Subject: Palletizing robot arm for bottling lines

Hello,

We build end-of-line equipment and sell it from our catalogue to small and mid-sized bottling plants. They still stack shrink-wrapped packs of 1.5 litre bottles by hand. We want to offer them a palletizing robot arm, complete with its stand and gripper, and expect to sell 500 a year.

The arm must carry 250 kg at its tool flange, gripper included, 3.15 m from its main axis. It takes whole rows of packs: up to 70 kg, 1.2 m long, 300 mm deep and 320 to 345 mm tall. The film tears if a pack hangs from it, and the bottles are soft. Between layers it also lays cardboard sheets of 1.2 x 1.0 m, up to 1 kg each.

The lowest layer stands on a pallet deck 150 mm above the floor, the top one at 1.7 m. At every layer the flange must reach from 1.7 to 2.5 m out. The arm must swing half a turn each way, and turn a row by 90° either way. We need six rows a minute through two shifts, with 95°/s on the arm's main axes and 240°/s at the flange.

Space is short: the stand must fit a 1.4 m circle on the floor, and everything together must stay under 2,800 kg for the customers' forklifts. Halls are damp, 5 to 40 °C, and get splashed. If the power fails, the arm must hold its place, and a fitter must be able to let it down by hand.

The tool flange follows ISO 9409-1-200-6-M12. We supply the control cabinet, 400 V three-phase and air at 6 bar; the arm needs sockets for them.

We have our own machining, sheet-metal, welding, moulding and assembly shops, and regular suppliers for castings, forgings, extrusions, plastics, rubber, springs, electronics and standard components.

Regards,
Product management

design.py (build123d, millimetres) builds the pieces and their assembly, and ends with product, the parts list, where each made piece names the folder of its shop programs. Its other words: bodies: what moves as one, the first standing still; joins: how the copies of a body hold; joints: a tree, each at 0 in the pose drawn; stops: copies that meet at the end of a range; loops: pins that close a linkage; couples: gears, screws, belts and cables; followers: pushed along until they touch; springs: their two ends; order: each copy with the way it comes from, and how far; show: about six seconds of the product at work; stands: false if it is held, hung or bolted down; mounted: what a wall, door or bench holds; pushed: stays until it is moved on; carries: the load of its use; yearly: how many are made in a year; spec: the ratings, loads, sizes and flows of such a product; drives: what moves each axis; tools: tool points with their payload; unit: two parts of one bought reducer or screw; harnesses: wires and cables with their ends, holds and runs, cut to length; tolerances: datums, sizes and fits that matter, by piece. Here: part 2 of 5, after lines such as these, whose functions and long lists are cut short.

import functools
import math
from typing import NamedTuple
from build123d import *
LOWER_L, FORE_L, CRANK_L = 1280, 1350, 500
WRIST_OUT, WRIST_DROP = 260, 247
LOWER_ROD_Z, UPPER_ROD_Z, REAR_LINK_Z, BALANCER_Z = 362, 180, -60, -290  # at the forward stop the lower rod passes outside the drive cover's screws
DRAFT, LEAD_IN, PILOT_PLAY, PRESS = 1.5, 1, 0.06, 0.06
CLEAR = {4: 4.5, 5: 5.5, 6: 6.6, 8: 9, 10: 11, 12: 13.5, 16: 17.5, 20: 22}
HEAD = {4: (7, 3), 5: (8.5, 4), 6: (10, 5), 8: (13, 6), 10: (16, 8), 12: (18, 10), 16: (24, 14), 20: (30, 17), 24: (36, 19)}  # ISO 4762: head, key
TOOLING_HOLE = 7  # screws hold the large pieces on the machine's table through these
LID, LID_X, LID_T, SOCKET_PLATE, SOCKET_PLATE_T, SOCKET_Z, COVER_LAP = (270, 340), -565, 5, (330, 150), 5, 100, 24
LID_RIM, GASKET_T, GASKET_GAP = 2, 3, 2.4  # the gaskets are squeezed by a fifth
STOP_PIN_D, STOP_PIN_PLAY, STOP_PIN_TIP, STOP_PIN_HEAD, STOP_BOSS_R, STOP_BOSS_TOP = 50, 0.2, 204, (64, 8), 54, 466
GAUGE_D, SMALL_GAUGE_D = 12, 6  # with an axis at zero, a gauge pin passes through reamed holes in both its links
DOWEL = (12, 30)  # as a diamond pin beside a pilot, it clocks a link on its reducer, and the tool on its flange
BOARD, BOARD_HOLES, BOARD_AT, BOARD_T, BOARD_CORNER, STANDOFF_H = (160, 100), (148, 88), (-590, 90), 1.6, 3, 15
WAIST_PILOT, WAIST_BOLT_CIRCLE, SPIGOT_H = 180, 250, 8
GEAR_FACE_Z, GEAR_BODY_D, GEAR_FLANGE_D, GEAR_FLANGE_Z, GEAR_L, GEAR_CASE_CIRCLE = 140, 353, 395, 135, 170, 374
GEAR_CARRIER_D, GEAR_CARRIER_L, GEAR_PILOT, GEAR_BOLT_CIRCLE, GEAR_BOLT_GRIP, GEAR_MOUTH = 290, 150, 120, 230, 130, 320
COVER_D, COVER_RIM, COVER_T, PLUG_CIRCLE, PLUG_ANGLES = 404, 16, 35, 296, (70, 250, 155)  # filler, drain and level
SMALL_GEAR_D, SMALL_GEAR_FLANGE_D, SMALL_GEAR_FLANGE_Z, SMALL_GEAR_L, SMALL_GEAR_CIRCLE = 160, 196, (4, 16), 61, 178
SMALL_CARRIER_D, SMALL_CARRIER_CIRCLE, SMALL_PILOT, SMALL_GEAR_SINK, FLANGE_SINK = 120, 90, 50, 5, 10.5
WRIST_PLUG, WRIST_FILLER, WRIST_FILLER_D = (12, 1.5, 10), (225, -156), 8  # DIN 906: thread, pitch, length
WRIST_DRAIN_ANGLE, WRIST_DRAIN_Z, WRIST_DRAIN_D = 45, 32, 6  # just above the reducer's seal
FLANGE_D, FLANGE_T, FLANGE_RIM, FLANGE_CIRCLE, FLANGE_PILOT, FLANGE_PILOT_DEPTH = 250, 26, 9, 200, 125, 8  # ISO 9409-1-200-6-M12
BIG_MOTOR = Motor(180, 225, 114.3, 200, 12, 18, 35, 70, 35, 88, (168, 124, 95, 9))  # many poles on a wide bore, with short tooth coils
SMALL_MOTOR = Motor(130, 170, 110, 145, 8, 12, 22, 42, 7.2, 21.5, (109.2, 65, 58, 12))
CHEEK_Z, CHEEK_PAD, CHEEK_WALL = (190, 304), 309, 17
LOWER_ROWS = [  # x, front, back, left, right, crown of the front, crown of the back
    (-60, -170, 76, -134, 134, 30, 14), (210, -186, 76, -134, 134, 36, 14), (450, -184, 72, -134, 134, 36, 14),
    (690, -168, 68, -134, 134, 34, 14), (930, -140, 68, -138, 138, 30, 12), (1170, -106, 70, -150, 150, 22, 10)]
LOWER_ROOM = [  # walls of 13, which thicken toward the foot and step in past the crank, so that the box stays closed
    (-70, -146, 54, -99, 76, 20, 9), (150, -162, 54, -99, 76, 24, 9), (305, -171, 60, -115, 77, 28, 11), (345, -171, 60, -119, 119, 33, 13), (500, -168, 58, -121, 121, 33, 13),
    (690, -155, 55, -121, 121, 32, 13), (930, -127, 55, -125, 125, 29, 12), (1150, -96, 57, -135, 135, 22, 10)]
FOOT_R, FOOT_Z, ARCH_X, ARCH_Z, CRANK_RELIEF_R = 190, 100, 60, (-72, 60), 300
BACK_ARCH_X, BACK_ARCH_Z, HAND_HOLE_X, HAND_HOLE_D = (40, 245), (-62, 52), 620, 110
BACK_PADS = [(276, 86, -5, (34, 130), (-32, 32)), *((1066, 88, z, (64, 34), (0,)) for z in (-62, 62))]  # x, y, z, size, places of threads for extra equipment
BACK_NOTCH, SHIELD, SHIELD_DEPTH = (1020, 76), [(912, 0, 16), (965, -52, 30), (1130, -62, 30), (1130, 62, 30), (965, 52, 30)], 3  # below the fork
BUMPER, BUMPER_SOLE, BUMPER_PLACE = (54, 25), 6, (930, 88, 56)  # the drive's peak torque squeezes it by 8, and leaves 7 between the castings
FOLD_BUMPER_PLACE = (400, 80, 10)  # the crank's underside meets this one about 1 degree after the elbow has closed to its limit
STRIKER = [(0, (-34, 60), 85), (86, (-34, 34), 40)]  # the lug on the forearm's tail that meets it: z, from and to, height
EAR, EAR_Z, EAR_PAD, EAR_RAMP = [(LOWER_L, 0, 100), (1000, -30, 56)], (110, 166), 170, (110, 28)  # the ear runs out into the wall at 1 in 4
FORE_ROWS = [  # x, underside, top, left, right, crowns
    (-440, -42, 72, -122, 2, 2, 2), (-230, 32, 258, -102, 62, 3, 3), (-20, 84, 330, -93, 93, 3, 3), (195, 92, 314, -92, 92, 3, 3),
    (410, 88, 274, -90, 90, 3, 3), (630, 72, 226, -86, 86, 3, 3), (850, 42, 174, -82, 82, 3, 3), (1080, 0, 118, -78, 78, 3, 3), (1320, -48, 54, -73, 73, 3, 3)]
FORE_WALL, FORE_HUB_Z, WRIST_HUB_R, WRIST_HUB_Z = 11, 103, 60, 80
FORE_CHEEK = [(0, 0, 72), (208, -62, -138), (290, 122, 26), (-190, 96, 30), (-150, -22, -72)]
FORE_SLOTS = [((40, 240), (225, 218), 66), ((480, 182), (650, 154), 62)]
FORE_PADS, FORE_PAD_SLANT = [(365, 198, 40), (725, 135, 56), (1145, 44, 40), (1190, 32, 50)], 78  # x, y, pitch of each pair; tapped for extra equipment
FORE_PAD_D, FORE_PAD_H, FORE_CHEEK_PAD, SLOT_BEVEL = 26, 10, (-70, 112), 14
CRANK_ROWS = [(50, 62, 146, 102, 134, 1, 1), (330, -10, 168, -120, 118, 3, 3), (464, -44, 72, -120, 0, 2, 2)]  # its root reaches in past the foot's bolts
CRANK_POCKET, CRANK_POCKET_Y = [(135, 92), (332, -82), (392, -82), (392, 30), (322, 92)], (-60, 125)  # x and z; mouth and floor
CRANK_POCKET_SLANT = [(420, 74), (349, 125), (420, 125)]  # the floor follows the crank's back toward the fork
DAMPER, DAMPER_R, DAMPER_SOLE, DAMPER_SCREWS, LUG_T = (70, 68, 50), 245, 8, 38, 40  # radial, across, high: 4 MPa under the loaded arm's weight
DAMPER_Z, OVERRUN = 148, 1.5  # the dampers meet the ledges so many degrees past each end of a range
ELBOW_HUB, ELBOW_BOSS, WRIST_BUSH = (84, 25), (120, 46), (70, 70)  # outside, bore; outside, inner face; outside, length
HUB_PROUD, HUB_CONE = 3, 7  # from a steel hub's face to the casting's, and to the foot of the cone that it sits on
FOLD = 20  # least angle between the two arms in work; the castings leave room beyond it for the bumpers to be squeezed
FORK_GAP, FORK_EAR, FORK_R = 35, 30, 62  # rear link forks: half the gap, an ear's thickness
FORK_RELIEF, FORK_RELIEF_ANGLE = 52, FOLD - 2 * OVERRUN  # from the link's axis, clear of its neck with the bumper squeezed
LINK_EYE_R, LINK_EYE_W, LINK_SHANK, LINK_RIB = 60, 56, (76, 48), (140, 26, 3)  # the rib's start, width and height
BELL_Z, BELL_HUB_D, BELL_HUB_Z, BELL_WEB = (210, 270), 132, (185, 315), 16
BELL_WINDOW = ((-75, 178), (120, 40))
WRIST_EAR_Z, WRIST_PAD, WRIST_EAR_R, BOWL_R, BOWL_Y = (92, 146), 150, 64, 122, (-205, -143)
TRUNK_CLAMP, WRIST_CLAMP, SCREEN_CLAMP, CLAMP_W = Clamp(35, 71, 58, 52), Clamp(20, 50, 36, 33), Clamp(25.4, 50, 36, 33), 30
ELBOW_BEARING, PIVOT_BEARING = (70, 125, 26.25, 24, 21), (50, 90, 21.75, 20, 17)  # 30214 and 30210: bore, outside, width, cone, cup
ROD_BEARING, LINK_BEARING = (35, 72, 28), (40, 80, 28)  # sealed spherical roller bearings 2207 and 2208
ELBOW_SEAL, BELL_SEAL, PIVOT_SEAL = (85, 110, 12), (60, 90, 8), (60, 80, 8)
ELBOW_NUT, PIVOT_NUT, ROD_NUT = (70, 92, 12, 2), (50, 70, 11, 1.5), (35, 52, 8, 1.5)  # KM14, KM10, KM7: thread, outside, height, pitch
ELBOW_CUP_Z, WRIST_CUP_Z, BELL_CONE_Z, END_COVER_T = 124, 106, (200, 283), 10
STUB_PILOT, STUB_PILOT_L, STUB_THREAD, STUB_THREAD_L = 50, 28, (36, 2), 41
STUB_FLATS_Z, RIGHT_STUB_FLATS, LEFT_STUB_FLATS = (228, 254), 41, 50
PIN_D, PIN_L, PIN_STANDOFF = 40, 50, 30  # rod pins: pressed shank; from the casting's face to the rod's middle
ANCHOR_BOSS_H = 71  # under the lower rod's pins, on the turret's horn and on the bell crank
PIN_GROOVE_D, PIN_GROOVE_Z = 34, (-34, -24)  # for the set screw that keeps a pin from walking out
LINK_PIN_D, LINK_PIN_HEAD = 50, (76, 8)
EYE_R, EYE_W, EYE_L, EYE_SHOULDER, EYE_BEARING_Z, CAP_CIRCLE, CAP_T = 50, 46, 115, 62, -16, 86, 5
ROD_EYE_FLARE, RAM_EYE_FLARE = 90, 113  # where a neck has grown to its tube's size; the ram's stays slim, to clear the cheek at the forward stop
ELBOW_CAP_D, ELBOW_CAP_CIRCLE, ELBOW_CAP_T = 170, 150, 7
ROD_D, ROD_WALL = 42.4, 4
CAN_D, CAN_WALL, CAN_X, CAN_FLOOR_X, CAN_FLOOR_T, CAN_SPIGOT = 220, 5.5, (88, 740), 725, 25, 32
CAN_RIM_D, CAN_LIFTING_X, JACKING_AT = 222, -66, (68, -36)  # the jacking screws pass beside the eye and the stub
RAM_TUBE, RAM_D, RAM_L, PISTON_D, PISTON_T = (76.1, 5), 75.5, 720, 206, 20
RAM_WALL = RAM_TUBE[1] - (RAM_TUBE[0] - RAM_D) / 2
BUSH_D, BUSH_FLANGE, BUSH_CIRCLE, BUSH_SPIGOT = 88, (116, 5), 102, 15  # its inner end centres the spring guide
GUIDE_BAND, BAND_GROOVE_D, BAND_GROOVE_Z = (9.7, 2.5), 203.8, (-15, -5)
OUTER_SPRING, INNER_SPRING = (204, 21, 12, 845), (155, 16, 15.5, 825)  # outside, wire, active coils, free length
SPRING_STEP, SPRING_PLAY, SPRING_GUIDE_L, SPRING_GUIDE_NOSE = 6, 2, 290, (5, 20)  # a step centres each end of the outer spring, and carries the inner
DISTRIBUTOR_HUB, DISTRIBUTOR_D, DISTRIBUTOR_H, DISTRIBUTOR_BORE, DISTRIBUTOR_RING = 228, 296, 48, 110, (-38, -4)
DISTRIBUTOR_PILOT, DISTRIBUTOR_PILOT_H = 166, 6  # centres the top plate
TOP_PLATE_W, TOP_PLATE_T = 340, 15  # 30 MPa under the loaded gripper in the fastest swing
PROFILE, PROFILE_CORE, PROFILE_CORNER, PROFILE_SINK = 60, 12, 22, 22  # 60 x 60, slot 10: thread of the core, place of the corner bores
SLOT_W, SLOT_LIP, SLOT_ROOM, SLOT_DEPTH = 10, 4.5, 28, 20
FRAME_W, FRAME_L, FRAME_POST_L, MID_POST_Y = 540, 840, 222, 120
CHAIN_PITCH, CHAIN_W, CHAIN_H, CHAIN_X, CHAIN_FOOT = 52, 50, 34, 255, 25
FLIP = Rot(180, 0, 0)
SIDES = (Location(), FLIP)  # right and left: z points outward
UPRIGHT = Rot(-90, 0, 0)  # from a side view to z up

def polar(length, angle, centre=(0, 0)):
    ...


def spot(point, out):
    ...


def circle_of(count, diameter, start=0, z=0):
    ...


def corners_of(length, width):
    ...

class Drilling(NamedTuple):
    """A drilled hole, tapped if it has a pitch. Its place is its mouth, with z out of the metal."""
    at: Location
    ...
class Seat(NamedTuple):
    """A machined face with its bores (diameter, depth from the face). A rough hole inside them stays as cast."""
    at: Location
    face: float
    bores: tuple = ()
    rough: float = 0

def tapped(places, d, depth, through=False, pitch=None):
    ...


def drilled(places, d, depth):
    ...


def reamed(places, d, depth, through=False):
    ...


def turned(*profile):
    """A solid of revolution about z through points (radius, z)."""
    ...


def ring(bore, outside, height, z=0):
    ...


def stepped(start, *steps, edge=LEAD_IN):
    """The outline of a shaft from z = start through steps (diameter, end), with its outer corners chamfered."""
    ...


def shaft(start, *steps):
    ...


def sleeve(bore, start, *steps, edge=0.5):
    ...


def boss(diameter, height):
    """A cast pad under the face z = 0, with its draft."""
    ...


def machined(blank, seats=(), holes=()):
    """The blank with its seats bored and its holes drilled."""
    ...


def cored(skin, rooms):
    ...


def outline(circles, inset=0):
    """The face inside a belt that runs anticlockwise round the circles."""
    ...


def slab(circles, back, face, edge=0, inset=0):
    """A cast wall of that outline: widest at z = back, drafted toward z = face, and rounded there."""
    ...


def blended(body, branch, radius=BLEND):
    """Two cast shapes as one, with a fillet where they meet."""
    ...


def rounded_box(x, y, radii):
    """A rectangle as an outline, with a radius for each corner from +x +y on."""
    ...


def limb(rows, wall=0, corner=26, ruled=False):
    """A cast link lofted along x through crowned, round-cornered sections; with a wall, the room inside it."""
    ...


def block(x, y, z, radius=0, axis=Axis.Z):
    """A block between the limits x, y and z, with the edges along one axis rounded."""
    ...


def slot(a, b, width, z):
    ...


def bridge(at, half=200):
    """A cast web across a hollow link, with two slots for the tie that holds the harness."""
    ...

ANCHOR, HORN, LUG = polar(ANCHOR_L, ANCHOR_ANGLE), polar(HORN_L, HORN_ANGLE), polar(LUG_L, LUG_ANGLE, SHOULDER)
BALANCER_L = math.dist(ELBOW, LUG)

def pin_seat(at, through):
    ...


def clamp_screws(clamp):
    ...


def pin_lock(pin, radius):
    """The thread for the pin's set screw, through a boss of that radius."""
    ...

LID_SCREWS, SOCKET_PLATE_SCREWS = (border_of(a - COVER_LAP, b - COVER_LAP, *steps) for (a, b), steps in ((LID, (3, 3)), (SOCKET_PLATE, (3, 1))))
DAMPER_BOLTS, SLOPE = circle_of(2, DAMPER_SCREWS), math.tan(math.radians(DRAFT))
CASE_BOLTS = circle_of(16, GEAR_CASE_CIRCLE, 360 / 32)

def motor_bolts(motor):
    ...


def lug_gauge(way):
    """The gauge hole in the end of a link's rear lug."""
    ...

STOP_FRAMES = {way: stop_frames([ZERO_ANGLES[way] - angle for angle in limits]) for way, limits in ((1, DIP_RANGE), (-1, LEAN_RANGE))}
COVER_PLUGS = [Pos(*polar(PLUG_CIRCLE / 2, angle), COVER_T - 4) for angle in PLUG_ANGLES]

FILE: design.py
COVER_SEATS = [Seat(Pos(0, 0, COVER_T), 256, ((BIG_MOTOR.pilot, 8),), 70), *(Seat(at, 32) for at in COVER_PLUGS),
               *(Seat(Pos(0, 0, COVER_RIM) * at, 22) for at in CASE_BOLTS)]
COVER_SPIGOT = (GEAR_MOUTH - 30, GEAR_MOUTH - PILOT_PLAY, 5)
COVER_HOLES = [*drilled([Pos(0, 0, COVER_RIM) * at for at in CASE_BOLTS], CLEAR[12], COVER_RIM),
               *tapped([Pos(0, 0, COVER_T) * at for at in motor_bolts(BIG_MOTOR)], 12, 21),
               *tapped(COVER_PLUGS, 20, COVER_T + 2, True, 1.5)]


@functools.cache
def drive_cover_skin():
    with BuildPart() as part:
        add(turned((35, 0), (COVER_D / 2, 0), (COVER_D / 2 - 1, 10), (COVER_D / 2 - 4, 12), (170, 14), (131, 27), (128, COVER_T), (36, COVER_T)))
        add([seat.at * boss(seat.face, seat.at.position.Z - 4) for seat in COVER_SEATS[1:]])
    return part.part


def make_drive_cover():
    bore, outside, height = COVER_SPIGOT
    with BuildPart() as part:
        add(drive_cover_skin())
        add(turned((bore / 2, 0), (bore / 2, -height), (outside / 2 - LEAD_IN, -height), (outside / 2, LEAD_IN - height), (outside / 2, 0)))
    return machined(part.part, COVER_SEATS, COVER_HOLES)


# ================================================================ lower arm and crank: each has a foot that is bolted to a reducer's carrier
CARRIER_BOLTS, CARRIER_DOWEL = circle_of(12, GEAR_BOLT_CIRCLE, 15), Pos(GEAR_BOLT_CIRCLE / 2, 0)
LUG_END = CHEEK_Z[0] - 6


def foot_seat(side):
    return Seat(side * Pos(0, 0, GEAR_FACE_Z), GEAR_CARRIER_D, ((GEAR_PILOT, SPIGOT_H + 2),), GEAR_PILOT - 20)


def damper_seats(way):
    return [Pos(0, 0, way * DAMPER_Z) * at * Pos(DAMPER_R, DAMPER[2]) * Rot(90, 0, 0) for at in STOP_FRAMES[way]]


def foot_disc(way):
    return slab([(0, 0, FOOT_R)], way * FOOT_Z, way * (GEAR_FACE_Z - 3), 6)


def foot_fittings(way):
    """The disc's pad, and two gusseted lugs that carry the dampers."""
    inner, outer, face = DAMPER_R - DAMPER[0] / 2, DAMPER_R + DAMPER[0] / 2, DAMPER[2]
    shapes = [SIDES[way < 0] * Pos(0, 0, GEAR_FACE_Z) * boss(GEAR_CARRIER_D, 8)]
    for at, turn in zip(STOP_FRAMES[way], (1, -1)):
        gusset = [(*tuple((at * Pos(x, y)).position)[:2], r) for x, y, r in ((outer - 20, face + LUG_T / 2, 18), (100, 130, 20), (130, face + 22, 20))]
        shapes += [slab(gusset[::turn], way * (FOOT_Z + 1), way * (GEAR_FACE_Z - 4), 6),
                   at * block((inner, outer), (face, face + LUG_T), (turn * way * FOOT_Z, turn * way * LUG_END), 4)]
    return shapes


def foot_holes(way):
    face = SIDES[way < 0] * Pos(0, 0, GEAR_FACE_Z)
    return [*tapped([face * at for at in CARRIER_BOLTS], 16, 36), *tapped([seat * at for seat in damper_seats(way) for at in DAMPER_BOLTS], 8, 15),
            *reamed([face * CARRIER_DOWEL], DOWEL[0], DOWEL[1] / 2 + 1), *reamed([lug_gauge(way) * Pos(0, 0, LUG_END)], GAUGE_D, 15)]


EAR_FACES = [Pos(LOWER_L, 0) * side * Pos(0, 0, EAR_PAD) for side in SIDES]
EAR_SEATS = [Seat(at, ELBOW_CAP_D + 2, ((ELBOW_BEARING[1], EAR_PAD - ELBOW_CUP_Z), (ELBOW_SEAL[1], EAR_PAD - EAR_Z[0] + 1))) for at in EAR_FACES]
ELBOW_CAP_SCREWS = circle_of(4, ELBOW_CAP_CIRCLE, 45)
LOWER_BRIDGES = [(330, -50), (960, -60)]
LOWER_TOOLING = [(400, -60), (780, -50)]
LOWER_TOOLING_HOLES = drilled([Pos(*at, way * 135) * side for at in LOWER_TOOLING for way, side in zip((1, -1), SIDES)], TOOLING_HOLE, 20)
BUMPERS_AT, HAND_HOLE_AT = [Pos(*place) * UPRIGHT for place in (BUMPER_PLACE, FOLD_BUMPER_PLACE)], Pos(HAND_HOLE_X, 70) * UPRIGHT
LOWER_HOLES = [*foot_holes(-1), *tapped([face * at for face in EAR_FACES for at in ELBOW_CAP_SCREWS], 6, 12), *tapped(BUMPERS_AT, 8, 13),
               *tapped([Pos(x, y, z + across) * UPRIGHT for x, y, z, _, places in BACK_PADS for across in places], 8, 13)]


def ear_ramp(way):
    (hub, (x, y, r)), (length, rise), top = EAR, EAR_RAMP, EAR_Z[1] - 4
    with BuildPart() as part:
        loft([Pos(0, 0, way * z) * outline([hub, (tip, y, r)], 4) for tip, z in ((x - length, top - rise), (x, top))], ruled=True)
    return part.part


@functools.cache
def lower_arm_skin():
    with BuildPart() as part:
        add(blended(limb(LOWER_ROWS), foot_disc(-1)))
        add(foot_fittings(-1))
        add([slab(EAR, way * EAR_Z[0], way * EAR_Z[1], 10) for way in (1, -1)] + [ear_ramp(way) for way in (1, -1)])
        add([Pos(x, y, z) * UPRIGHT * slab(rounded_box((-a / 2, a / 2), (-b / 2, b / 2), [10] * 4), -30, 0, 4) for x, y, z, (a, b), _ in BACK_PADS])
        add([*(at * slab(rounded_box(*[(-BUMPER[0] / 2 - 1, BUMPER[0] / 2 + 1)] * 2, [9] * 4), -30, 0) for at in BUMPERS_AT), HAND_HOLE_AT * slab([(0, 0, HAND_HOLE_D / 2 + 14)], -14, 0, 5)])
        add([seat.at * boss(seat.face, 8) for seat in EAR_SEATS])
    return part.part


@functools.cache
def lower_arm_rooms():
    """The hollow, open at both ends; the fork; the arch that lets the harness in; a window and a hand hole to tie it; the reliefs for crank and forearm."""
    gap, (notch, width) = EAR_Z[0] - 1, BACK_NOTCH
    with BuildPart() as shield:
        extrude(Plane.XZ.offset(60).location * outline(SHIELD), amount=100)
        add(Pos(0, SHIELD_DEPTH) * limb(LOWER_ROWS), mode=Mode.SUBTRACT)
    with BuildPart() as hollow:
        add(limb(LOWER_ROOM, corner=22, ruled=True))
        add([bridge(at) for at in LOWER_BRIDGES], mode=Mode.SUBTRACT)
    return [hollow.part, block((1105, 1420), (-160, 130), (-gap, gap), 30, Axis.Y), block((-180, ARCH_X), (-240, -40), ARCH_Z, 62, Axis.Y),
            block(BACK_ARCH_X, (20, 130), BACK_ARCH_Z, 54, Axis.Y), HAND_HOLE_AT * shaft(-70, (HAND_HOLE_D, 60)),
            shield.part, block((notch, 1160), (30, 130), (-width / 2, width / 2), 30, Axis.Y),
            slab([(0, 0, CRANK_RELIEF_R + 3)], 200, FOOT_Z - 8, 12), shaft(-170, (GEAR_PILOT - 20, -80))]


def make_lower_arm():
    return machined(cored(lower_arm_skin(), lower_arm_rooms()), [foot_seat(FLIP), *EAR_SEATS], LOWER_HOLES + LOWER_TOOLING_HOLES)


def fork_face(x):
    """Under the head of the pin in a rear link fork."""
    return Pos(x, 0, REAR_LINK_Z - FORK_GAP - FORK_EAR - 3) * FLIP


def fork_seat(x):
    return Seat(fork_face(x), LINK_PIN_HEAD[0] + 6, ((LINK_PIN_D, 2 * (FORK_GAP + FORK_EAR) + 4),))


def fork(x, root):
    return [slab([(x, 0, FORK_R), root], REAR_LINK_Z + way * (FORK_GAP - 2), REAR_LINK_Z + way * (FORK_GAP + FORK_EAR), 8) for way in (1, -1)]


def countersink(seat, depth=HUB_CONE):
    r = seat.bores[0][0] / 2
    return seat.at * turned((0, -depth - 2), (r - 2, -depth - 2), (r + depth, 0), (0, 0))


def fork_gap(way):
    """The room between the ears, with a relief for the rear link when the arms open wide (crank) or fold (forearm)."""
    z = (REAR_LINK_Z - FORK_GAP, REAR_LINK_Z + FORK_GAP)
    with BuildPart() as room:
        add(block((-82 * way, 110 * way), (-110, 230), z, 14, Axis.Y))
        add(Rot(0, 0, way * FORK_RELIEF_ANGLE) * block((0, -220 * way), (-60, FORK_RELIEF), (z[0] + 6, z[1] - 6), 6, Axis.X))
    return Pos(way * CRANK_L, 0) * room.part


CRANK_TOOLING = [polar(168, angle) for angle in (130, 200, 330)]
CRANK_TOOLING_HOLES = drilled([Pos(*at, GEAR_FACE_Z - 3) for at in CRANK_TOOLING], TOOLING_HOLE, GEAR_FACE_Z - 3 - FOOT_Z)
CRANK_HOLES, CRANK_CONE = foot_holes(1), HUB_CONE + 0.5  # here the link pin sits on its head, and its cone stands clear


@functools.cache
def crank_skin():
    with BuildPart() as part:
        add([foot_disc(1), *foot_fittings(1)])
        add(limb(CRANK_ROWS, corner=18, ruled=True))
        add(slab([(40, 10, 130), (310, 80, 72)], FOOT_Z + 3, GEAR_FACE_Z - 8, 8))
        add([*fork(CRANK_L, (390, 50, 66)), fork_face(CRANK_L) * boss(fork_seat(CRANK_L).face, 8)])
    return part.part


@functools.cache
def crank_rooms():
    mouth, floor = CRANK_POCKET_Y
    with BuildPart() as pocket:
        with BuildSketch(Plane.XZ.offset(-mouth)) as section:
            Polygon(*CRANK_POCKET, align=None)
            fillet(section.vertices(), 14)
        extrude(amount=mouth - floor)
        with BuildSketch():
            Polygon(*CRANK_POCKET_SLANT, align=None)
        extrude(amount=FOOT_Z, both=True, mode=Mode.SUBTRACT)
    return [pocket.part, fork_gap(1), shaft(80, (GEAR_PILOT - 20, 170))]


def make_crank():
    return machined(cored(crank_skin(), [*crank_rooms(), countersink(fork_seat(CRANK_L), CRANK_CONE)]), [foot_seat(SIDES[0]), fork_seat(CRANK_L)], CRANK_HOLES + CRANK_TOOLING_HOLES)


# ================================================================ forearm
# It is longer than this shop's mills, so nothing bears on its cast faces: each pivot is bored and countersunk in line in one jig, out of 4 mm of stock,
# and the turned faces of a steel hub, two bushes and the link pin, which are shrunk in against those cones, take the place of milled pads
ELBOW_HUB_SEATS = [Seat(side * Pos(0, 0, FORE_HUB_Z), 0, ((ELBOW_HUB[0], FORE_HUB_Z - ELBOW_BOSS[1] + 1),)) for side in SIDES]
WRIST_BUSH_SEATS = [Seat(Pos(FORE_L, 0) * side * Pos(0, 0, WRIST_HUB_Z), 0, ((WRIST_BUSH[0], WRIST_HUB_Z + 1),)) for side in SIDES]
FORE_SEATS = [*ELBOW_HUB_SEATS, *WRIST_BUSH_SEATS, fork_seat(-CRANK_L)]
FORE_BRIDGES = [(330, 160), (1105, 66)]


def fore_pad_z(x):
    return 100 - x / 60


def fore_pad_faces(pads):
    return [Pos(x, y, way * fore_pad_z(x)) * at * side for x, y, pitch in pads for at in circle_of(2, pitch, FORE_PAD_SLANT) for way, side in zip((1, -1), SIDES)]


ROUND_PADS = [*fore_pad_faces(FORE_PADS[1::2]), Pos(*FORE_CHEEK_PAD, -FORE_HUB_Z) * FLIP]
FORE_HOLES = tapped(ROUND_PADS + fore_pad_faces(FORE_PADS[::2]), 8, FORE_WALL + FORE_PAD_H, True)
STRIKER_AT = Rot(0, 0, FOLD - OVERRUN) * Pos(BUMPER_PLACE[0] - LOWER_L, BUMPER_PLACE[1] + BUMPER[1])  # flat on the bumper as the elbow overruns


def oblong_pad(x, y, pitch, way):
    ends = [(*polar(side * pitch / 2, FORE_PAD_SLANT, (x, y)), FORE_PAD_D / 2) for side in (-1, 1)]
    return slab(ends, way * (fore_pad_z(x) - FORE_PAD_H), way * fore_pad_z(x))


def striker():
    with BuildPart() as part:
        loft([Pos(0, 0, z) * outline(rounded_box(x, (0, height), (24, 24, 6, 6))) for z, x, height in STRIKER], ruled=True)
    return STRIKER_AT * part.part


def slot_bevel(a, b, width, way):
    root = fore_pad_z(b[0]) - FORE_PAD_H
    with BuildPart() as part:
        loft([Pos(0, 0, way * (root + flare)) * outline([(*a, width / 2), (*b, width / 2)], -flare) for flare in (-1, SLOT_BEVEL)], ruled=True)
    return part.part


def elbow_boss():
    r, inner, outer = ELBOW_BOSS[0] / 2, ELBOW_BOSS[1], FORE_HUB_Z - HUB_PROUD
    return turned((0, inner), (r - 4, inner), (r, inner + 4), (r + 6, inner + 24), (r, outer), (0, outer))

@functools.cache
def forearm_skin():
    with BuildPart() as part:
        add(limb(FORE_ROWS))
        add([slab(FORE_CHEEK, way * 66, way * (FORE_HUB_Z - 5), 8) for way in (1, -1)])
        add([side * elbow_boss() for side in SIDES])
        add([slab([(FORE_L, 0, WRIST_HUB_R), (FORE_L - 50, 6, 46)], 0, way * (WRIST_HUB_Z - HUB_PROUD), 10) for way in (1, -1)])
        add([at * boss(FORE_PAD_D, FORE_PAD_H) for at in ROUND_PADS])
        add([oblong_pad(*pad, way) for pad in FORE_PADS[::2] for way in (1, -1)])
        add([*fork(-CRANK_L, (-405, 32, 58)), striker()])
    return part.part


@functools.cache
def forearm_rooms():
    """The hollow, the bevelled slots in its sides, the openings for the harness and the core, and the fork."""
    with BuildPart() as hollow:
        add(limb(FORE_ROWS, FORE_WALL))
        add(block((-365, FORE_L - 52), (-200, 400), (-200, 200)), mode=Mode.INTERSECT)
        add([bridge(at) for at in FORE_BRIDGES], mode=Mode.SUBTRACT)
    return [hollow.part, *(slot(a, b, width, (-130, 130)) for a, b, width in FORE_SLOTS), block((10, 220), (64, 130), (-44, 44), 40, Axis.Y),
            block((1070, 1275), (-100, 25), (-42, 42), 36, Axis.Y), block((1228, 1292), (30, 95), (-26, 26), 22, Axis.Y), block((-335, -230), (-30, 56), (-70, -14), 26, Axis.Y),
            *(slot_bevel(*opening, way) for opening in FORE_SLOTS for way in (1, -1)), fork_gap(-1)]


def make_forearm():
    return machined(cored(forearm_skin(), [*forearm_rooms(), [countersink(seat) for seat in FORE_SEATS]]), FORE_SEATS, FORE_HOLES)


# ================================================================ rear link
CIRCLIP_GROOVE, CIRCLIP_SLOT = 83.5, 2.65  # DIN 472 80
LINK_SEATS = [Seat(Pos(x, 0, LINK_EYE_W / 2), 2 * LINK_EYE_R - 14, ((LINK_BEARING[1], (LINK_EYE_W + LINK_BEARING[2]) / 2),), 68) for x in (0, LOWER_L)]
LINK_TOOLING = [(x, 0) for x in (110, LOWER_L - 110)]
LINK_TOOLING_HOLES = drilled([Pos(*at, LINK_SHANK[1] / 2) for at in LINK_TOOLING], TOOLING_HOLE, LINK_SHANK[1])


@functools.cache
def rear_link_skin():
    r, y, (start, width, height) = 200, 200 + LINK_SHANK[0] / 2, LINK_RIB
    shape = [(0, 0, LINK_EYE_R), (130, -y, -r), (LOWER_L - 130, -y, -r), (LOWER_L, 0, LINK_EYE_R), (LOWER_L - 130, y, -r), (130, y, -r)]
    with BuildPart() as part:
        add([slab(shape, 0, way * LINK_SHANK[1] / 2, 6) for way in (1, -1)])
        add([slab([(x, 0, width / 2) for x in (start, LOWER_L - start)], 0, way * (LINK_SHANK[1] / 2 + height), 5) for way in (1, -1)])
        add([Pos(x, 0) * side * Pos(0, 0, LINK_EYE_W / 2) * boss(LINK_SEATS[0].face - 2, 8) for x in (0, LOWER_L) for side in SIDES])
    return part.part


def rear_link_rooms():
    return [seat.at * shaft(-LINK_EYE_W - 25, (seat.rough, 25)) for seat in LINK_SEATS]


def make_rear_link():
    grooves = [Pos(x, 0) * ring(60, CIRCLIP_GROOVE, CIRCLIP_SLOT, LINK_BEARING[2] / 2) for x in (0, LOWER_L)]
    return machined(cored(rear_link_skin(), rear_link_rooms() + grooves), LINK_SEATS, LINK_TOOLING_HOLES)


# ================================================================ bell crank
BELL = [(0, 0, 78), (*HORN, 50), (150, 450, -190), (-330, 222, 44), (*ANCHOR, 46)]
BELL_POCKET = [(-60, 92, 14), (70, 92, 14), (250, 204, 10), (-320, 222, 14), (-345, 172, 12)]
BELL_PINS = [Pos(*ANCHOR, LOWER_ROD_Z - PIN_STANDOFF), Pos(*HORN, BELL_Z[0]) * FLIP]
BELL_PIN_SEATS = [pin_seat(at, BELL_Z[1] - BELL_Z[0]) for at in BELL_PINS]
BELL_CUP_Z = (BELL_CONE_Z[0] + PIVOT_BEARING[2], BELL_CONE_Z[1] - PIVOT_BEARING[2])
BELL_HUB_SEATS = [Seat(Pos(0, 0, BELL_HUB_Z[1]), BELL_HUB_D - 6, ((PIVOT_BEARING[1], BELL_HUB_Z[1] - BELL_CUP_Z[1]),), 76),
                  Seat(Pos(0, 0, BELL_HUB_Z[0]) * FLIP, BELL_HUB_D - 6, ((PIVOT_BEARING[1], BELL_CUP_Z[0] - BELL_HUB_Z[0]),), 76)]
BELL_HOLES = pin_lock(BELL_PINS[0], 36) + pin_lock(BELL_PINS[1], 50)
BELL_TOOLING = [(-300, 185), (170, 180)]
BELL_TOOLING_HOLES = drilled([Pos(*at, BELL_Z[1] - 3) for at in BELL_TOOLING], TOOLING_HOLE, BELL_WEB)


@functools.cache
def bell_crank_skin():
    back, face = BELL_Z[0] + 3, BELL_Z[1] - 3
    (x, y), (length, height) = BELL_WINDOW
    window = [(x + i * (length / 2 - 8), y + j * (height / 2 - 8), 8) for i, j in ((1, 1), (-1, 1), (-1, -1), (1, -1))]
    with BuildPart() as part:
        add(slab(BELL, back, face, 10))
        add([slab(BELL_POCKET, back - 1, face - BELL_WEB, 6), slab(window, face + 1, back)], mode=Mode.SUBTRACT)
        add([seat.at * boss(seat.face, 55) for seat in BELL_HUB_SEATS] + [seat.at * boss(seat.face - 2, h) for seat, h in zip(BELL_PIN_SEATS, (ANCHOR_BOSS_H, 40))])
    return part.part


def bell_crank_rooms():
    return [shaft(BELL_HUB_Z[0] - 25, (BELL_HUB_SEATS[0].rough, BELL_HUB_Z[1] + 25))]


def make_bell_crank():
    return machined(cored(bell_crank_skin(), bell_crank_rooms()), BELL_HUB_SEATS + BELL_PIN_SEATS, BELL_HOLES + BELL_TOOLING_HOLES)


# ================================================================ wrist housing
WRIST_LEFT = [(0, 0, WRIST_EAR_R), (140, -162, 36), (225, -166, 32)]
WRIST_RIGHT = [(0, 0, WRIST_EAR_R), (140, -162, 36), (310, -166, 32), (*HORN, 52), (96, 104, -66)]
HORN_POCKET, HORN_RECESS, HORN_WEB = [(130, -70, 16), (300, -100, 16), (352, 200, 12)], 4, 18
HORN_BOSS = Pos(212, 88, WRIST_EAR_Z[0] - 5) * FLIP
HORN_PIN = Pos(*HORN, WRIST_PAD)
WRIST_GEAR_AT, WRIST_MOTOR_AT = (Pos(WRIST_OUT, y) * UPRIGHT for y in (FLANGE_T - WRIST_DROP, BOWL_Y[1]))
WRIST_EAR_SEATS = [Seat(side * Pos(0, 0, WRIST_PAD), 104, ((PIVOT_BEARING[1], WRIST_PAD - WRIST_CUP_Z), (PIVOT_SEAL[1], WRIST_PAD - WRIST_EAR_Z[0] + 1))) for side in SIDES]
HORN_SEAT = pin_seat(HORN_PIN, WRIST_PAD - WRIST_EAR_Z[0] + 1)
BOWL_SEAT = Seat(Pos(WRIST_OUT, BOWL_Y[0]) * UPRIGHT * FLIP, SMALL_GEAR_FLANGE_D + 36, ((SMALL_GEAR_D, SMALL_GEAR_L - SMALL_GEAR_FLANGE_Z[1] + 1), (SMALL_MOTOR.pilot, 66)))
WRIST_MOTOR_SEAT = Seat(WRIST_MOTOR_AT, 176, rough=SMALL_MOTOR.pilot - 10)
SMALL_GEAR_BOLTS = circle_of(8, SMALL_GEAR_CIRCLE, 360 / 16)
FLANGE_GAUGE = Pos(SMALL_GEAR_FLANGE_D / 2 + 9, 0)
TORQUE_POST = (-102, 92)  # holds the rotary distributor's ring, from the flange's axis
TORQUE_SEAT = Seat(Pos(WRIST_OUT, BOWL_Y[0]) * UPRIGHT * Pos(*TORQUE_POST) * FLIP, 24)
WRIST_CLAMP_SEAT = Seat(Pos(125, -115, -WRIST_PAD) * FLIP, 62)
WRIST_TOOLING = [(300, 60), (230, 0)]
WRIST_TOOLING_HOLES = drilled([Pos(*at, WRIST_EAR_Z[1]) for at in WRIST_TOOLING], TOOLING_HOLE, HORN_RECESS + HORN_WEB)
WRIST_DRAIN = Rot(0, 0, WRIST_DRAIN_ANGLE) * spot((0, 0, WRIST_DRAIN_Z), (1, 0, 0))  # on the reducer's axis, looking out
WRIST_PORTS = [Pos(*WRIST_FILLER, -WRIST_EAR_Z[1]) * FLIP, WRIST_GEAR_AT * WRIST_DRAIN * Pos(0, 0, BOWL_R + 4)]  # the filler sets the level, and vents
WRIST_OIL_WAYS = drilled(WRIST_PORTS[:1], WRIST_FILLER_D, WRIST_EAR_Z[1] - SMALL_MOTOR.pilot / 3) + drilled(WRIST_PORTS[1:], WRIST_DRAIN_D, BOWL_R + 5 - SMALL_GEAR_D / 2)
WRIST_HOLES = [*tapped([BOWL_SEAT.at * at for at in SMALL_GEAR_BOLTS] + [TORQUE_SEAT.at], 8, 23), *tapped([WRIST_MOTOR_AT * at for at in motor_bolts(SMALL_MOTOR)], 8, 16, True),
               *tapped([WRIST_CLAMP_SEAT.at * at for at in clamp_screws(WRIST_CLAMP)], 6, 17), *pin_lock(HORN_PIN, 52),
               *reamed([BOWL_SEAT.at * FLANGE_GAUGE], SMALL_GAUGE_D, BOWL_Y[1] - BOWL_Y[0] - 4, True), *tapped([HORN_BOSS], 8, 15),
               *tapped(WRIST_PORTS, WRIST_PLUG[0], WRIST_PLUG[2] + 3, pitch=WRIST_PLUG[1]), *WRIST_OIL_WAYS]


@functools.cache
def wrist_housing_skin():
    inner, outer = WRIST_EAR_Z
    with BuildPart() as part:
        add(slab(WRIST_RIGHT, inner, outer, 10))
        add([slab(HORN_POCKET, inner - 1, outer - HORN_RECESS - HORN_WEB, 8), slab(HORN_POCKET, outer + 1, outer - HORN_RECESS, 3)], mode=Mode.SUBTRACT)
        add(slab(WRIST_LEFT, -inner, -outer, 10))
        add(UPRIGHT * slab([(WRIST_OUT, 0, BOWL_R), (150, 98, 24), (150, -98, 24)], BOWL_Y[1] - 4, BOWL_Y[0] + 9, 10))
        add([WRIST_PORTS[1] * boss(2 * WRIST_PLUG[0], 16), HORN_BOSS * boss(24, 8)])
        add([seat.at * boss(seat.face, 14) for seat in (BOWL_SEAT, WRIST_MOTOR_SEAT, TORQUE_SEAT)] + [seat.at * boss(seat.face - 2, 8) for seat in (*WRIST_EAR_SEATS, HORN_SEAT, WRIST_CLAMP_SEAT)])
    return part.part


def make_wrist_housing():
    return machined(wrist_housing_skin(), [*WRIST_EAR_SEATS, HORN_SEAT, BOWL_SEAT], WRIST_HOLES + WRIST_TOOLING_HOLES)


# ================================================================ shafts, pins and caps
ELBOW_CONE_Z, WRIST_CONE_Z = ELBOW_CUP_Z + ELBOW_BEARING[2], WRIST_CUP_Z + PIVOT_BEARING[2]
STUB_START, STUB_NUT_END = FORE_HUB_Z - STUB_PILOT_L - STUB_THREAD_L, EAR_PAD - 6
STUB_SEATS = [Seat(side * Pos(0, 0, FORE_HUB_Z), 0, ((STUB_PILOT + PILOT_PLAY / 2, STUB_PILOT_L + 1),)) for side in SIDES]
STUB_THREADS = tapped([seat.at * Pos(0, 0, -STUB_PILOT_L - 1) for seat in STUB_SEATS], STUB_THREAD[0], STUB_THREAD_L + 3, pitch=STUB_THREAD[1])
PIN_COLLAR = PIN_STANDOFF + EYE_BEARING_Z
PIN_NUT_Z = PIN_COLLAR + ROD_BEARING[2]
PIN_END = PIN_NUT_Z + ROD_NUT[2] + 2
BALANCER_FACE = -BALANCER_Z - PIN_STANDOFF
RIGHT_STUB_END, LEFT_STUB_END, WRIST_SHAFT_END = BELL_CONE_Z[1] + PIVOT_NUT[2] + 2, BALANCER_FACE + PIN_END, WRIST_PAD - END_COVER_T - 0.5
LINK_PIN_STEP = FORK_GAP + FORK_EAR + 3 - LINK_BEARING[2] / 2
LINK_PIN_L, LINK_SLEEVE_L, LINK_SLEEVE_SINK = LINK_PIN_STEP + LINK_BEARING[2] + 30, 55, 16
LINK_PIN_THREAD, PULLER_THREAD = tapped([Pos(0, 0, -LINK_PIN_L) * FLIP], 12, 27), tapped([Pos(0, 0, LINK_PIN_HEAD[1])], 16, 24)
CAP_SCREWS = circle_of(3, CAP_CIRCLE, 60)
ROD_CAP_HOLES = drilled([Pos(0, 0, CAP_T) * at for at in CAP_SCREWS], CLEAR[5], CAP_T) + [Drilling(Pos(0, 0, CAP_T + 4), 8, 3)]
ELBOW_CAP_HOLES = drilled([Pos(0, 0, ELBOW_CAP_T) * at for at in ELBOW_CAP_SCREWS], CLEAR[6], ELBOW_CAP_T)


def cone_head(d, face):
    """On a shank that is pressed into a bore of that diameter."""
    shank = (d + PRESS) / 2
    rim = shank + HUB_CONE - HUB_PROUD
    return turned((0, face - HUB_CONE), (shank, face - HUB_CONE), (rim, face - HUB_PROUD), (rim, face), (0, face))


def make_elbow_hub():
    """It runs from cheek to cheek, and makes one axle of the two stubs. Its shrink fit holds 5,000 N m, and closes the pilots by 0.025."""
    blank = united(shaft(-FORE_HUB_Z, (ELBOW_HUB[0] + PRESS, FORE_HUB_Z)), cone_head(ELBOW_HUB[0], FORE_HUB_Z))
    return machined(blank, STUB_SEATS, STUB_THREADS + drilled([STUB_SEATS[0].at], ELBOW_HUB[1], 2 * FORE_HUB_Z))


def make_wrist_bush():
    """The shrink fit closes its bore by 0.04."""
    d, length = WRIST_BUSH
    return machined(united(shaft(-length, (d + PRESS, 0)), cone_head(d, 0)),
                    [Seat(at, 0, ((PIVOT_BEARING[0] + PILOT_PLAY, length),)) for at in (Location(), Pos(0, 0, -length) * FLIP)])


def stub(flats, *extension):
    """An elbow stub: thread and pilot for the forearm, seal tracks, bearing seat, locknut thread, and flats to tighten it to 1,500 N m."""
    pilot = FORE_HUB_Z - STUB_PILOT_L
    blank = shaft(STUB_START, (STUB_THREAD[0], pilot - 5), (STUB_THREAD[0] - 3, pilot), (STUB_PILOT - PILOT_PLAY / 2, FORE_HUB_Z),
                  (ELBOW_SEAL[0], ELBOW_CUP_Z), (ELBOW_BEARING[0], STUB_NUT_END), *extension)
    return cored(blank, [block((-flats, flats), (side * flats / 2, side * flats), STUB_FLATS_Z) for side in (-1, 1)])


def make_right_stub():
    return stub(RIGHT_STUB_FLATS, (BELL_SEAL[0], BELL_CONE_Z[0]), (PIVOT_BEARING[0], RIGHT_STUB_END))


def make_left_stub():
    return stub(LEFT_STUB_FLATS, (PIVOT_SEAL[0], BALANCER_FACE), (PIN_D + 6, BALANCER_FACE + PIN_COLLAR), (ROD_BEARING[0], LEFT_STUB_END))


def make_elbow_cap():
    blank = sleeve(PIVOT_SEAL[0] + 2, -5, (ELBOW_BEARING[1] - PILOT_PLAY, 0), (ELBOW_CAP_D, ELBOW_CAP_T))
    return machined(blank, [Seat(Pos(0, 0, ELBOW_CAP_T), 0, (PIVOT_SEAL[1:],))], ELBOW_CAP_HOLES)


def make_wrist_shaft():
    return shaft(-WRIST_CONE_Z - 8, (66, -WRIST_CONE_Z), (PIVOT_BEARING[0], WRIST_SHAFT_END))


def make_wrist_spacer():
    return sleeve(PIVOT_BEARING[0] + 0.2, WRIST_HUB_Z, (PIVOT_SEAL[0], WRIST_CONE_Z - PIVOT_BEARING[3]))


def make_rod_pin():
    shank = PIN_D + PRESS
    return shaft(-PIN_L, (shank, PIN_GROOVE_Z[0]), (PIN_GROOVE_D, PIN_GROOVE_Z[1]), (shank, 0), (PIN_D + 6, PIN_COLLAR), (ROD_BEARING[0], PIN_END))


def make_rod_cap():
    depth = EYE_W / 2 - EYE_BEARING_Z - ROD_BEARING[2]
    blank = shaft(-depth, (ROD_BEARING[1] - 0.2, 0), (2 * EYE_R - 2, CAP_T), (EYE_SHOULDER + 4, CAP_T + 4))
    return machined(blank, [Seat(Pos(0, 0, -depth) * FLIP, 0, ((EYE_SHOULDER, depth),))], ROD_CAP_HOLES)


def make_link_pin():
    blank = shaft(-LINK_PIN_L, (LINK_BEARING[0], -LINK_PIN_STEP), (LINK_PIN_D + PRESS, 0), LINK_PIN_HEAD)
    return machined(united(blank, cone_head(LINK_PIN_D, 0)), holes=LINK_PIN_THREAD + PULLER_THREAD)


def make_link_sleeve():
    end = LINK_SLEEVE_L + LINK_PIN_HEAD[1]
    blank = sleeve(CLEAR[12], 0, (LINK_PIN_D - PILOT_PLAY, LINK_SLEEVE_L), (LINK_PIN_HEAD[0], end))
    return machined(blank, [Seat(FLIP, 0, ((LINK_BEARING[0] + 0.1, 33),)), Seat(Pos(0, 0, end), 0, ((20, LINK_SLEEVE_SINK),))])


def make_stop_pin():
    """It hangs by its head in the deck's boss; the shank has no notch, so that it bends and doesn't break."""
    return shaft(STOP_PIN_TIP - STOP_BOSS_TOP, (STOP_PIN_D - STOP_PIN_PLAY, 0), STOP_PIN_HEAD)


TOOL_BOLTS, TOOL_DOWEL = circle_of(6, FLANGE_CIRCLE, 30), Pos(FLANGE_CIRCLE / 2, 0)
# the screws are class 10.9, at 65 N m, and hold the peak torque by friction; a diamond pin clocks the flange
FLANGE_BOLTS, FLANGE_DOWEL = circle_of(8, SMALL_CARRIER_CIRCLE, 22.5), Pos(SMALL_CARRIER_CIRCLE / 2, 0)
FLANGE_SINKS = [Seat(at * Pos(0, 0, FLANGE_PILOT_DEPTH) * FLIP, 0, ((HEAD[10][0] + 2, FLANGE_SINK),)) for at in FLANGE_BOLTS]
FLANGE_HOLES = [*tapped([at * FLIP for at in TOOL_BOLTS], 12, FLANGE_T, True), *reamed([TOOL_DOWEL * FLIP], DOWEL[0], FLANGE_T, True),
                *drilled([Pos(0, 0, FLANGE_T) * at for at in FLANGE_BOLTS], CLEAR[10], FLANGE_T - FLANGE_PILOT_DEPTH),
                *reamed([Pos(0, 0, FLANGE_T) * FLANGE_DOWEL], DOWEL[0], FLANGE_T - FLANGE_PILOT_DEPTH, True),
                *reamed([Pos(0, 0, FLANGE_T) * Rot(0, 0, 60) * FLANGE_GAUGE], SMALL_GAUGE_D, 10)]  # gauged at -60 degrees, clear of the dowel
FLANGE_TOOLING_HOLES = drilled(circle_of(2, FLANGE_D - 30, 120, FLANGE_T), TOOLING_HOLE, FLANGE_T)  # they drain its rim too


def tool_flange_blank():
    seats = [Seat(FLIP, 0, ((FLANGE_PILOT, FLANGE_PILOT_DEPTH),)), Seat(Pos(0, 0, FLANGE_T + FLANGE_RIM), 0, ((FLANGE_D - 14, FLANGE_RIM),))]
    return machined(sleeve(SMALL_PILOT, 0, (FLANGE_D, FLANGE_T + FLANGE_RIM), edge=1.5), seats)


def make_tool_flange():
    return machined(tool_flange_blank(), FLANGE_SINKS, FLANGE_HOLES + FLANGE_TOOLING_HOLES)


# ================================================================ levelling rods and balancer
ALONG = Rot(0, 90, 0)  # z along the link
EYE_SEAT = Seat(Pos(0, 0, EYE_W / 2), 2 * EYE_R, ((ROD_BEARING[1], EYE_W / 2 - EYE_BEARING_Z), (EYE_SHOULDER, EYE_W + 1)))
EYE_HOLES = tapped([EYE_SEAT.at * at for at in CAP_SCREWS], 5, 13)
CAN_SCREWS = [Rot(0, 0, 45 * k + 22.5) * spot((CAN_D / 2, 0, CAN_X[0] + CAN_SPIGOT / 2), (1, 0, 0)) for k in range(8)]
CAN_HOLES = drilled(CAN_SCREWS, CLEAR[8], CAN_WALL)
CAN_SPIGOT_D, CAN_SPIGOT_WALL = CAN_D - 2 * CAN_WALL - 0.6, 16
CAN_HEAD_T, CAN_WEB = 14, 28
JACKING_HOLES = tapped([side * spot((CAN_X[0] - CAN_HEAD_T, *JACKING_AT), (-1, 0, 0)) for side in SIDES], 12, CAN_HEAD_T, True)  # vents; screws in them hold the springs for service
CAN_HEAD_HOLES = [*tapped([ALONG * at * Pos(0, 0, (CAN_SPIGOT_D - CAN_D) / 2) for at in CAN_SCREWS], 8, CAN_SPIGOT_WALL + 1, True), *JACKING_HOLES,
                  *tapped([Pos(CAN_LIFTING_X, 0, CAN_WEB / 2)], 12, CAN_WEB, True)]
BUSH_SCREWS = circle_of(3, BUSH_CIRCLE, 60, CAN_FLOOR_T)
CAN_FLOOR_HOLES, BUSH_HOLES = tapped(BUSH_SCREWS, 5, 13), drilled([at * Pos(0, 0, BUSH_FLANGE[1]) for at in BUSH_SCREWS], CLEAR[5], BUSH_FLANGE[1])
RAM_PLUG = (10, 30)  # collar, spigot
RAM_PLUG_THREAD = tapped([Pos(0, 0, -RAM_PLUG[0]) * FLIP], 20, sum(RAM_PLUG), True)
PISTON_BOSS, PISTON_EDGE = 16, 0.3
RAM_TOP = BALANCER_L - EYE_L - RAM_L
SPRING_TOP = RAM_TOP - RAM_PLUG[0] - PISTON_BOSS
OUTER_FITTED, INNER_FITTED = CAN_FLOOR_X - SPRING_TOP, CAN_FLOOR_X - SPRING_TOP - 2 * SPRING_STEP
OUTER_SEAT_D, INNER_SEAT_D = (outside - 2 * wire - SPRING_PLAY for outside, wire, *_ in (OUTER_SPRING, INNER_SPRING))


def eye_hub():
    return turned((0, -EYE_W / 2), (EYE_R - 3, -EYE_W / 2), (EYE_R, 3 - EYE_W / 2), (EYE_R + 0.6, 0), (EYE_R, EYE_W / 2), (0, EYE_W / 2))


def eye_skin(tube, wall, flare=ROD_EYE_FLARE):
    """A cast eye whose neck is butt-welded to a tube."""
    spigot = tube / 2 - wall - 1
    with BuildPart() as part:
        add(eye_hub())
        add(ALONG * turned((0, 40), (20, 40), (20, 58), (tube / 2, flare), (tube / 2, EYE_L), (spigot, EYE_L), (spigot - 1, EYE_L + 15), (0, EYE_L + 15)))
    return part.part


def make_rod_eye():
    return machined(eye_skin(ROD_D, ROD_WALL), [EYE_SEAT], EYE_HOLES)


def make_ram_eye():
    return machined(eye_skin(RAM_D, RAM_WALL, RAM_EYE_FLARE), [EYE_SEAT], EYE_HOLES)


def make_lower_rod():
    return ring(ROD_D - 2 * ROD_WALL, ROD_D, LOWER_L - 2 * EYE_L)


def make_upper_rod():
    return ring(ROD_D - 2 * ROD_WALL, ROD_D, FORE_L - 2 * EYE_L)


def can_head_skin():
    top, seat, end, inner = CAN_X[0] - CAN_HEAD_T, CAN_X[0], CAN_X[0] + CAN_SPIGOT, CAN_SPIGOT_D / 2 - CAN_SPIGOT_WALL
    with BuildPart() as part:
        add(eye_hub())
        add([slab([(CAN_LIFTING_X, 0, 18), (-15, -52, 22), (top, -84, 10), (top, 84, 10), (-15, 52, 22)], 0, way * CAN_WEB / 2, 4) for way in (1, -1)])
        add(ALONG * turned((0, top), (CAN_RIM_D / 2 - 4, top), (CAN_RIM_D / 2, top + 4), (CAN_RIM_D / 2, seat), (CAN_SPIGOT_D / 2, seat), (CAN_SPIGOT_D / 2, end - LEAD_IN),
                           (CAN_SPIGOT_D / 2 - LEAD_IN, end), (inner, end), (inner - 1, seat + 4), (inner - 5, seat), (0, seat)))
    return part.part


def make_can_head():
    return machined(can_head_skin(), [EYE_SEAT], EYE_HOLES + CAN_HEAD_HOLES)


def make_can():
    return machined(ring(CAN_D - 2 * CAN_WALL, CAN_D, CAN_X[1] - CAN_X[0], CAN_X[0]), holes=CAN_HOLES)


def make_can_floor():
    return machined(sleeve(BUSH_D, 0, (CAN_SPIGOT_D, CAN_X[1] - CAN_FLOOR_X), (CAN_D, CAN_FLOOR_T), edge=LEAD_IN), holes=CAN_FLOOR_HOLES)


def make_ram_bush():
    return machined(sleeve(RAM_D + 0.4, -BUSH_SPIGOT, (BUSH_D - 0.1, CAN_FLOOR_T), (BUSH_FLANGE[0], CAN_FLOOR_T + BUSH_FLANGE[1])), holes=BUSH_HOLES)


def make_ram():
    return ring(RAM_D - 2 * RAM_WALL, RAM_D, RAM_L)


def make_ram_plug():
    return machined(shaft(-RAM_PLUG[0], (RAM_D - 0.5, 0), (RAM_D - 2 * RAM_WALL - 0.6, RAM_PLUG[1])), holes=RAM_PLUG_THREAD)


def make_piston():
    return sleeve(CLEAR[20], -PISTON_T, (PISTON_D, BAND_GROOVE_Z[0]), (BAND_GROOVE_D, BAND_GROOVE_Z[1]), (PISTON_D, 0),
                  (OUTER_SEAT_D, SPRING_STEP), (INNER_SEAT_D, PISTON_BOSS), edge=PISTON_EDGE)


def make_spring_guide():
    """It stands on the can's floor inside the inner spring, which it keeps from buckling; its flange centres the outer spring."""
    bore, r, (lead, nose) = (BUSH_D + 1) / 2, INNER_SEAT_D / 2, SPRING_GUIDE_NOSE
    return turned((bore, -SPRING_GUIDE_L), (r - lead, -SPRING_GUIDE_L), (r, nose - SPRING_GUIDE_L), (r, -SPRING_STEP), *stepped(-SPRING_STEP, (OUTER_SEAT_D, 0)),
                  (bore + LEAD_IN, 0), (bore, -LEAD_IN))


def make_guide_band():
    width, thickness = GUIDE_BAND
    return ring(BAND_GROOVE_D, BAND_GROOVE_D + 2 * thickness, width, (sum(BAND_GROOVE_Z) - width) / 2)


def make_outer_spring():
    return ring(OUTER_SPRING[0] - 2 * OUTER_SPRING[1], OUTER_SPRING[0], OUTER_FITTED)


def make_inner_spring():
    return ring(INNER_SPRING[0] - 2 * INNER_SPRING[1], INNER_SPRING[0], INNER_FITTED)


# ================================================================ connector box
POWER_SOCKET_AT, POWER_CUTOUT, POWER_SCREWS = Pos(75, -20, SOCKET_PLATE_T), (86, 36), corners_of(103, 32)  # size 16B bulkhead housing
SIGNAL_SOCKET_AT, BUS_SOCKET_AT, AIR_INLET_AT = (Pos(x, -20, SOCKET_PLATE_T) for x in (-110, -55, -15))
GUARD_AT, GUARD, GUARD_T, GUARD_WELL = Pos(-52, 30, SOCKET_PLATE_T), (176, 44), 12, 20  # the buttons lie 8 deep in wells that only a fingertip enters
BUTTONS, GUARD_SCREWS = [Pos(34 * (k - 1.5), 0) for k in range(4)], circle_of(2, GUARD[0] - 22)
BUTTONS_AT = [GUARD_AT * at for at in BUTTONS]
GUARD_HOLES = drilled([Pos(0, 0, GUARD_T) * at for at in GUARD_SCREWS], CLEAR[5], GUARD_T)
SOCKET_PLATE_HOLES = [*tapped([POWER_SOCKET_AT * at for at in POWER_SCREWS], 4, SOCKET_PLATE_T, True), *tapped([SIGNAL_SOCKET_AT], 20, SOCKET_PLATE_T, True, 1.5),
                      *tapped([BUS_SOCKET_AT, AIR_INLET_AT, *BUTTONS_AT], 16, SOCKET_PLATE_T, True, 1), *tapped([GUARD_AT * at for at in GUARD_SCREWS], 5, SOCKET_PLATE_T, True)]


def panel(size, thickness, holes, d, corner=10):
    with BuildPart() as part:
        with BuildSketch():
            RectangleRounded(*size, corner)
            with Locations(*holes):
                Circle(d / 2, mode=Mode.SUBTRACT)
        extrude(amount=thickness)
    return part.part


def make_box_lid():
    return panel(LID, LID_T, LID_SCREWS, CLEAR[6])


def gasket(size, screws):
    a, b = (side / 2 - COVER_LAP for side in size)
    return cored(panel(size, GASKET_T, screws, CLEAR[6]), [block((-a, a), (-b, b), (-1, GASKET_T + 1), 16)])


def make_lid_gasket():
    return gasket(LID, LID_SCREWS)


def make_plate_gasket():
    return gasket(SOCKET_PLATE, SOCKET_PLATE_SCREWS)


def button_guard_blank():
    return panel(GUARD, GUARD_T, BUTTONS, GUARD_WELL)


def make_button_guard():
    return machined(button_guard_blank(), holes=GUARD_HOLES)


def socket_plate_blank():
    a, b = POWER_CUTOUT
    return cored(panel(SOCKET_PLATE, SOCKET_PLATE_T, SOCKET_PLATE_SCREWS, CLEAR[6]), [POWER_SOCKET_AT * block((-a / 2, a / 2), (-b / 2, b / 2), (-10, 1), 3)])


def make_socket_plate():
    return machined(socket_plate_blank(), holes=SOCKET_PLATE_HOLES)


def make_resolver_board():
    return panel(BOARD, BOARD_T, corners_of(*BOARD_HOLES), 4.3, BOARD_CORNER)


# ================================================================ gripper frame
FRAME_TOP = -DISTRIBUTOR_H - TOP_PLATE_T
UPPER_Z, LOWER_Z = FRAME_TOP - PROFILE / 2, FRAME_TOP - FRAME_POST_L - 1.5 * PROFILE
DECK_TOP, FRAME_BOTTOM = LOWER_Z + PROFILE / 2, LOWER_Z - PROFILE / 2
SIDE_X, END_Y, CROSS_L = (FRAME_W - PROFILE) / 2, (FRAME_L - PROFILE) / 2, FRAME_W - 2 * PROFILE
POST_YS = (-END_Y, -MID_POST_Y, MID_POST_Y, END_Y)
CORNER_BORES = corners_of(2 * PROFILE_CORNER, 2 * PROFILE_CORNER)

RAIL_SINKS = [Seat(spot((0, PROFILE / 2, z), (0, 1, 0)), 0, ((20, PROFILE_SINK),)) for z in POST_YS]
RAIL_SCREWS = [spot((PROFILE / 2, k * PROFILE_CORNER, end * (END_Y + k * PROFILE_CORNER)), (1, 0, 0)) for end in (-1, 1) for k in (-1, 1)]
SIDE_RAIL_HOLES = drilled([seat.at for seat in RAIL_SINKS], CLEAR[12], PROFILE) + drilled(RAIL_SCREWS, CLEAR[6], PROFILE)
CROSS_RAIL_HOLES = tapped([side * Pos(0, 0, CROSS_L / 2) * at for side in SIDES for at in CORNER_BORES], 6, 23)
FRAME_POST_HOLES = tapped([side * Pos(0, 0, FRAME_POST_L / 2) for side in SIDES], PROFILE_CORE, 32)


def profile_section():
    half, lip, floor = PROFILE / 2, PROFILE / 2 - SLOT_LIP, PROFILE / 2 - SLOT_DEPTH
    side = [(floor, 6), (lip - 6, SLOT_ROOM / 2), (lip, SLOT_ROOM / 2), (lip, SLOT_W / 2), (half, SLOT_W / 2)]
    with BuildSketch() as section:
        RectangleRounded(PROFILE, PROFILE, 3)
        Circle(FRAME_POST_HOLES[0].drill / 2, mode=Mode.SUBTRACT)
        with PolarLocations(0, 4):
            Polygon(*[(x, -y) for x, y in side], *side[::-1], align=None, mode=Mode.SUBTRACT)
        with Locations(*CORNER_BORES):
            Circle(CROSS_RAIL_HOLES[0].drill / 2, mode=Mode.SUBTRACT)
    return section.sketch


def profile(length):
    with BuildPart() as part:
        extrude(profile_section(), amount=length / 2, both=True)
    return part.part


def make_side_rail():
    return machined(profile(FRAME_L), RAIL_SINKS, SIDE_RAIL_HOLES)


def make_cross_rail():
    return machined(profile(CROSS_L), holes=CROSS_RAIL_HOLES)


def make_frame_post():
    return machined(profile(FRAME_POST_L), holes=FRAME_POST_HOLES)


TOP_PLATE_FIXINGS = [(i * SIDE_X, j * y) for i in (-1, 1) for j in (-1, 1) for y in (80, 150)]
CHAIN_SCREW_Y = CHAIN_W / 2 + 9
TOP_PLATE_HOLES = [*drilled([Pos(*at, TOP_PLATE_T) for at in TOP_PLATE_FIXINGS], CLEAR[8], TOP_PLATE_T),
                   *drilled([Pos(0, 0, TOP_PLATE_T) * at for at in TOOL_BOLTS], CLEAR[12], TOP_PLATE_T),
                   *tapped([Pos(CHAIN_X, j * CHAIN_SCREW_Y, TOP_PLATE_T) for j in (-1, 1)], 5, TOP_PLATE_T, True),
                   *reamed([TOOL_DOWEL * Pos(0, 0, TOP_PLATE_T)], DOWEL[0], TOP_PLATE_T, True)]
TOP_PLATE_SEAT = Seat(Pos(0, 0, TOP_PLATE_T), 0, ((DISTRIBUTOR_PILOT, TOP_PLATE_T + 0.3),), DISTRIBUTOR_PILOT - 3)
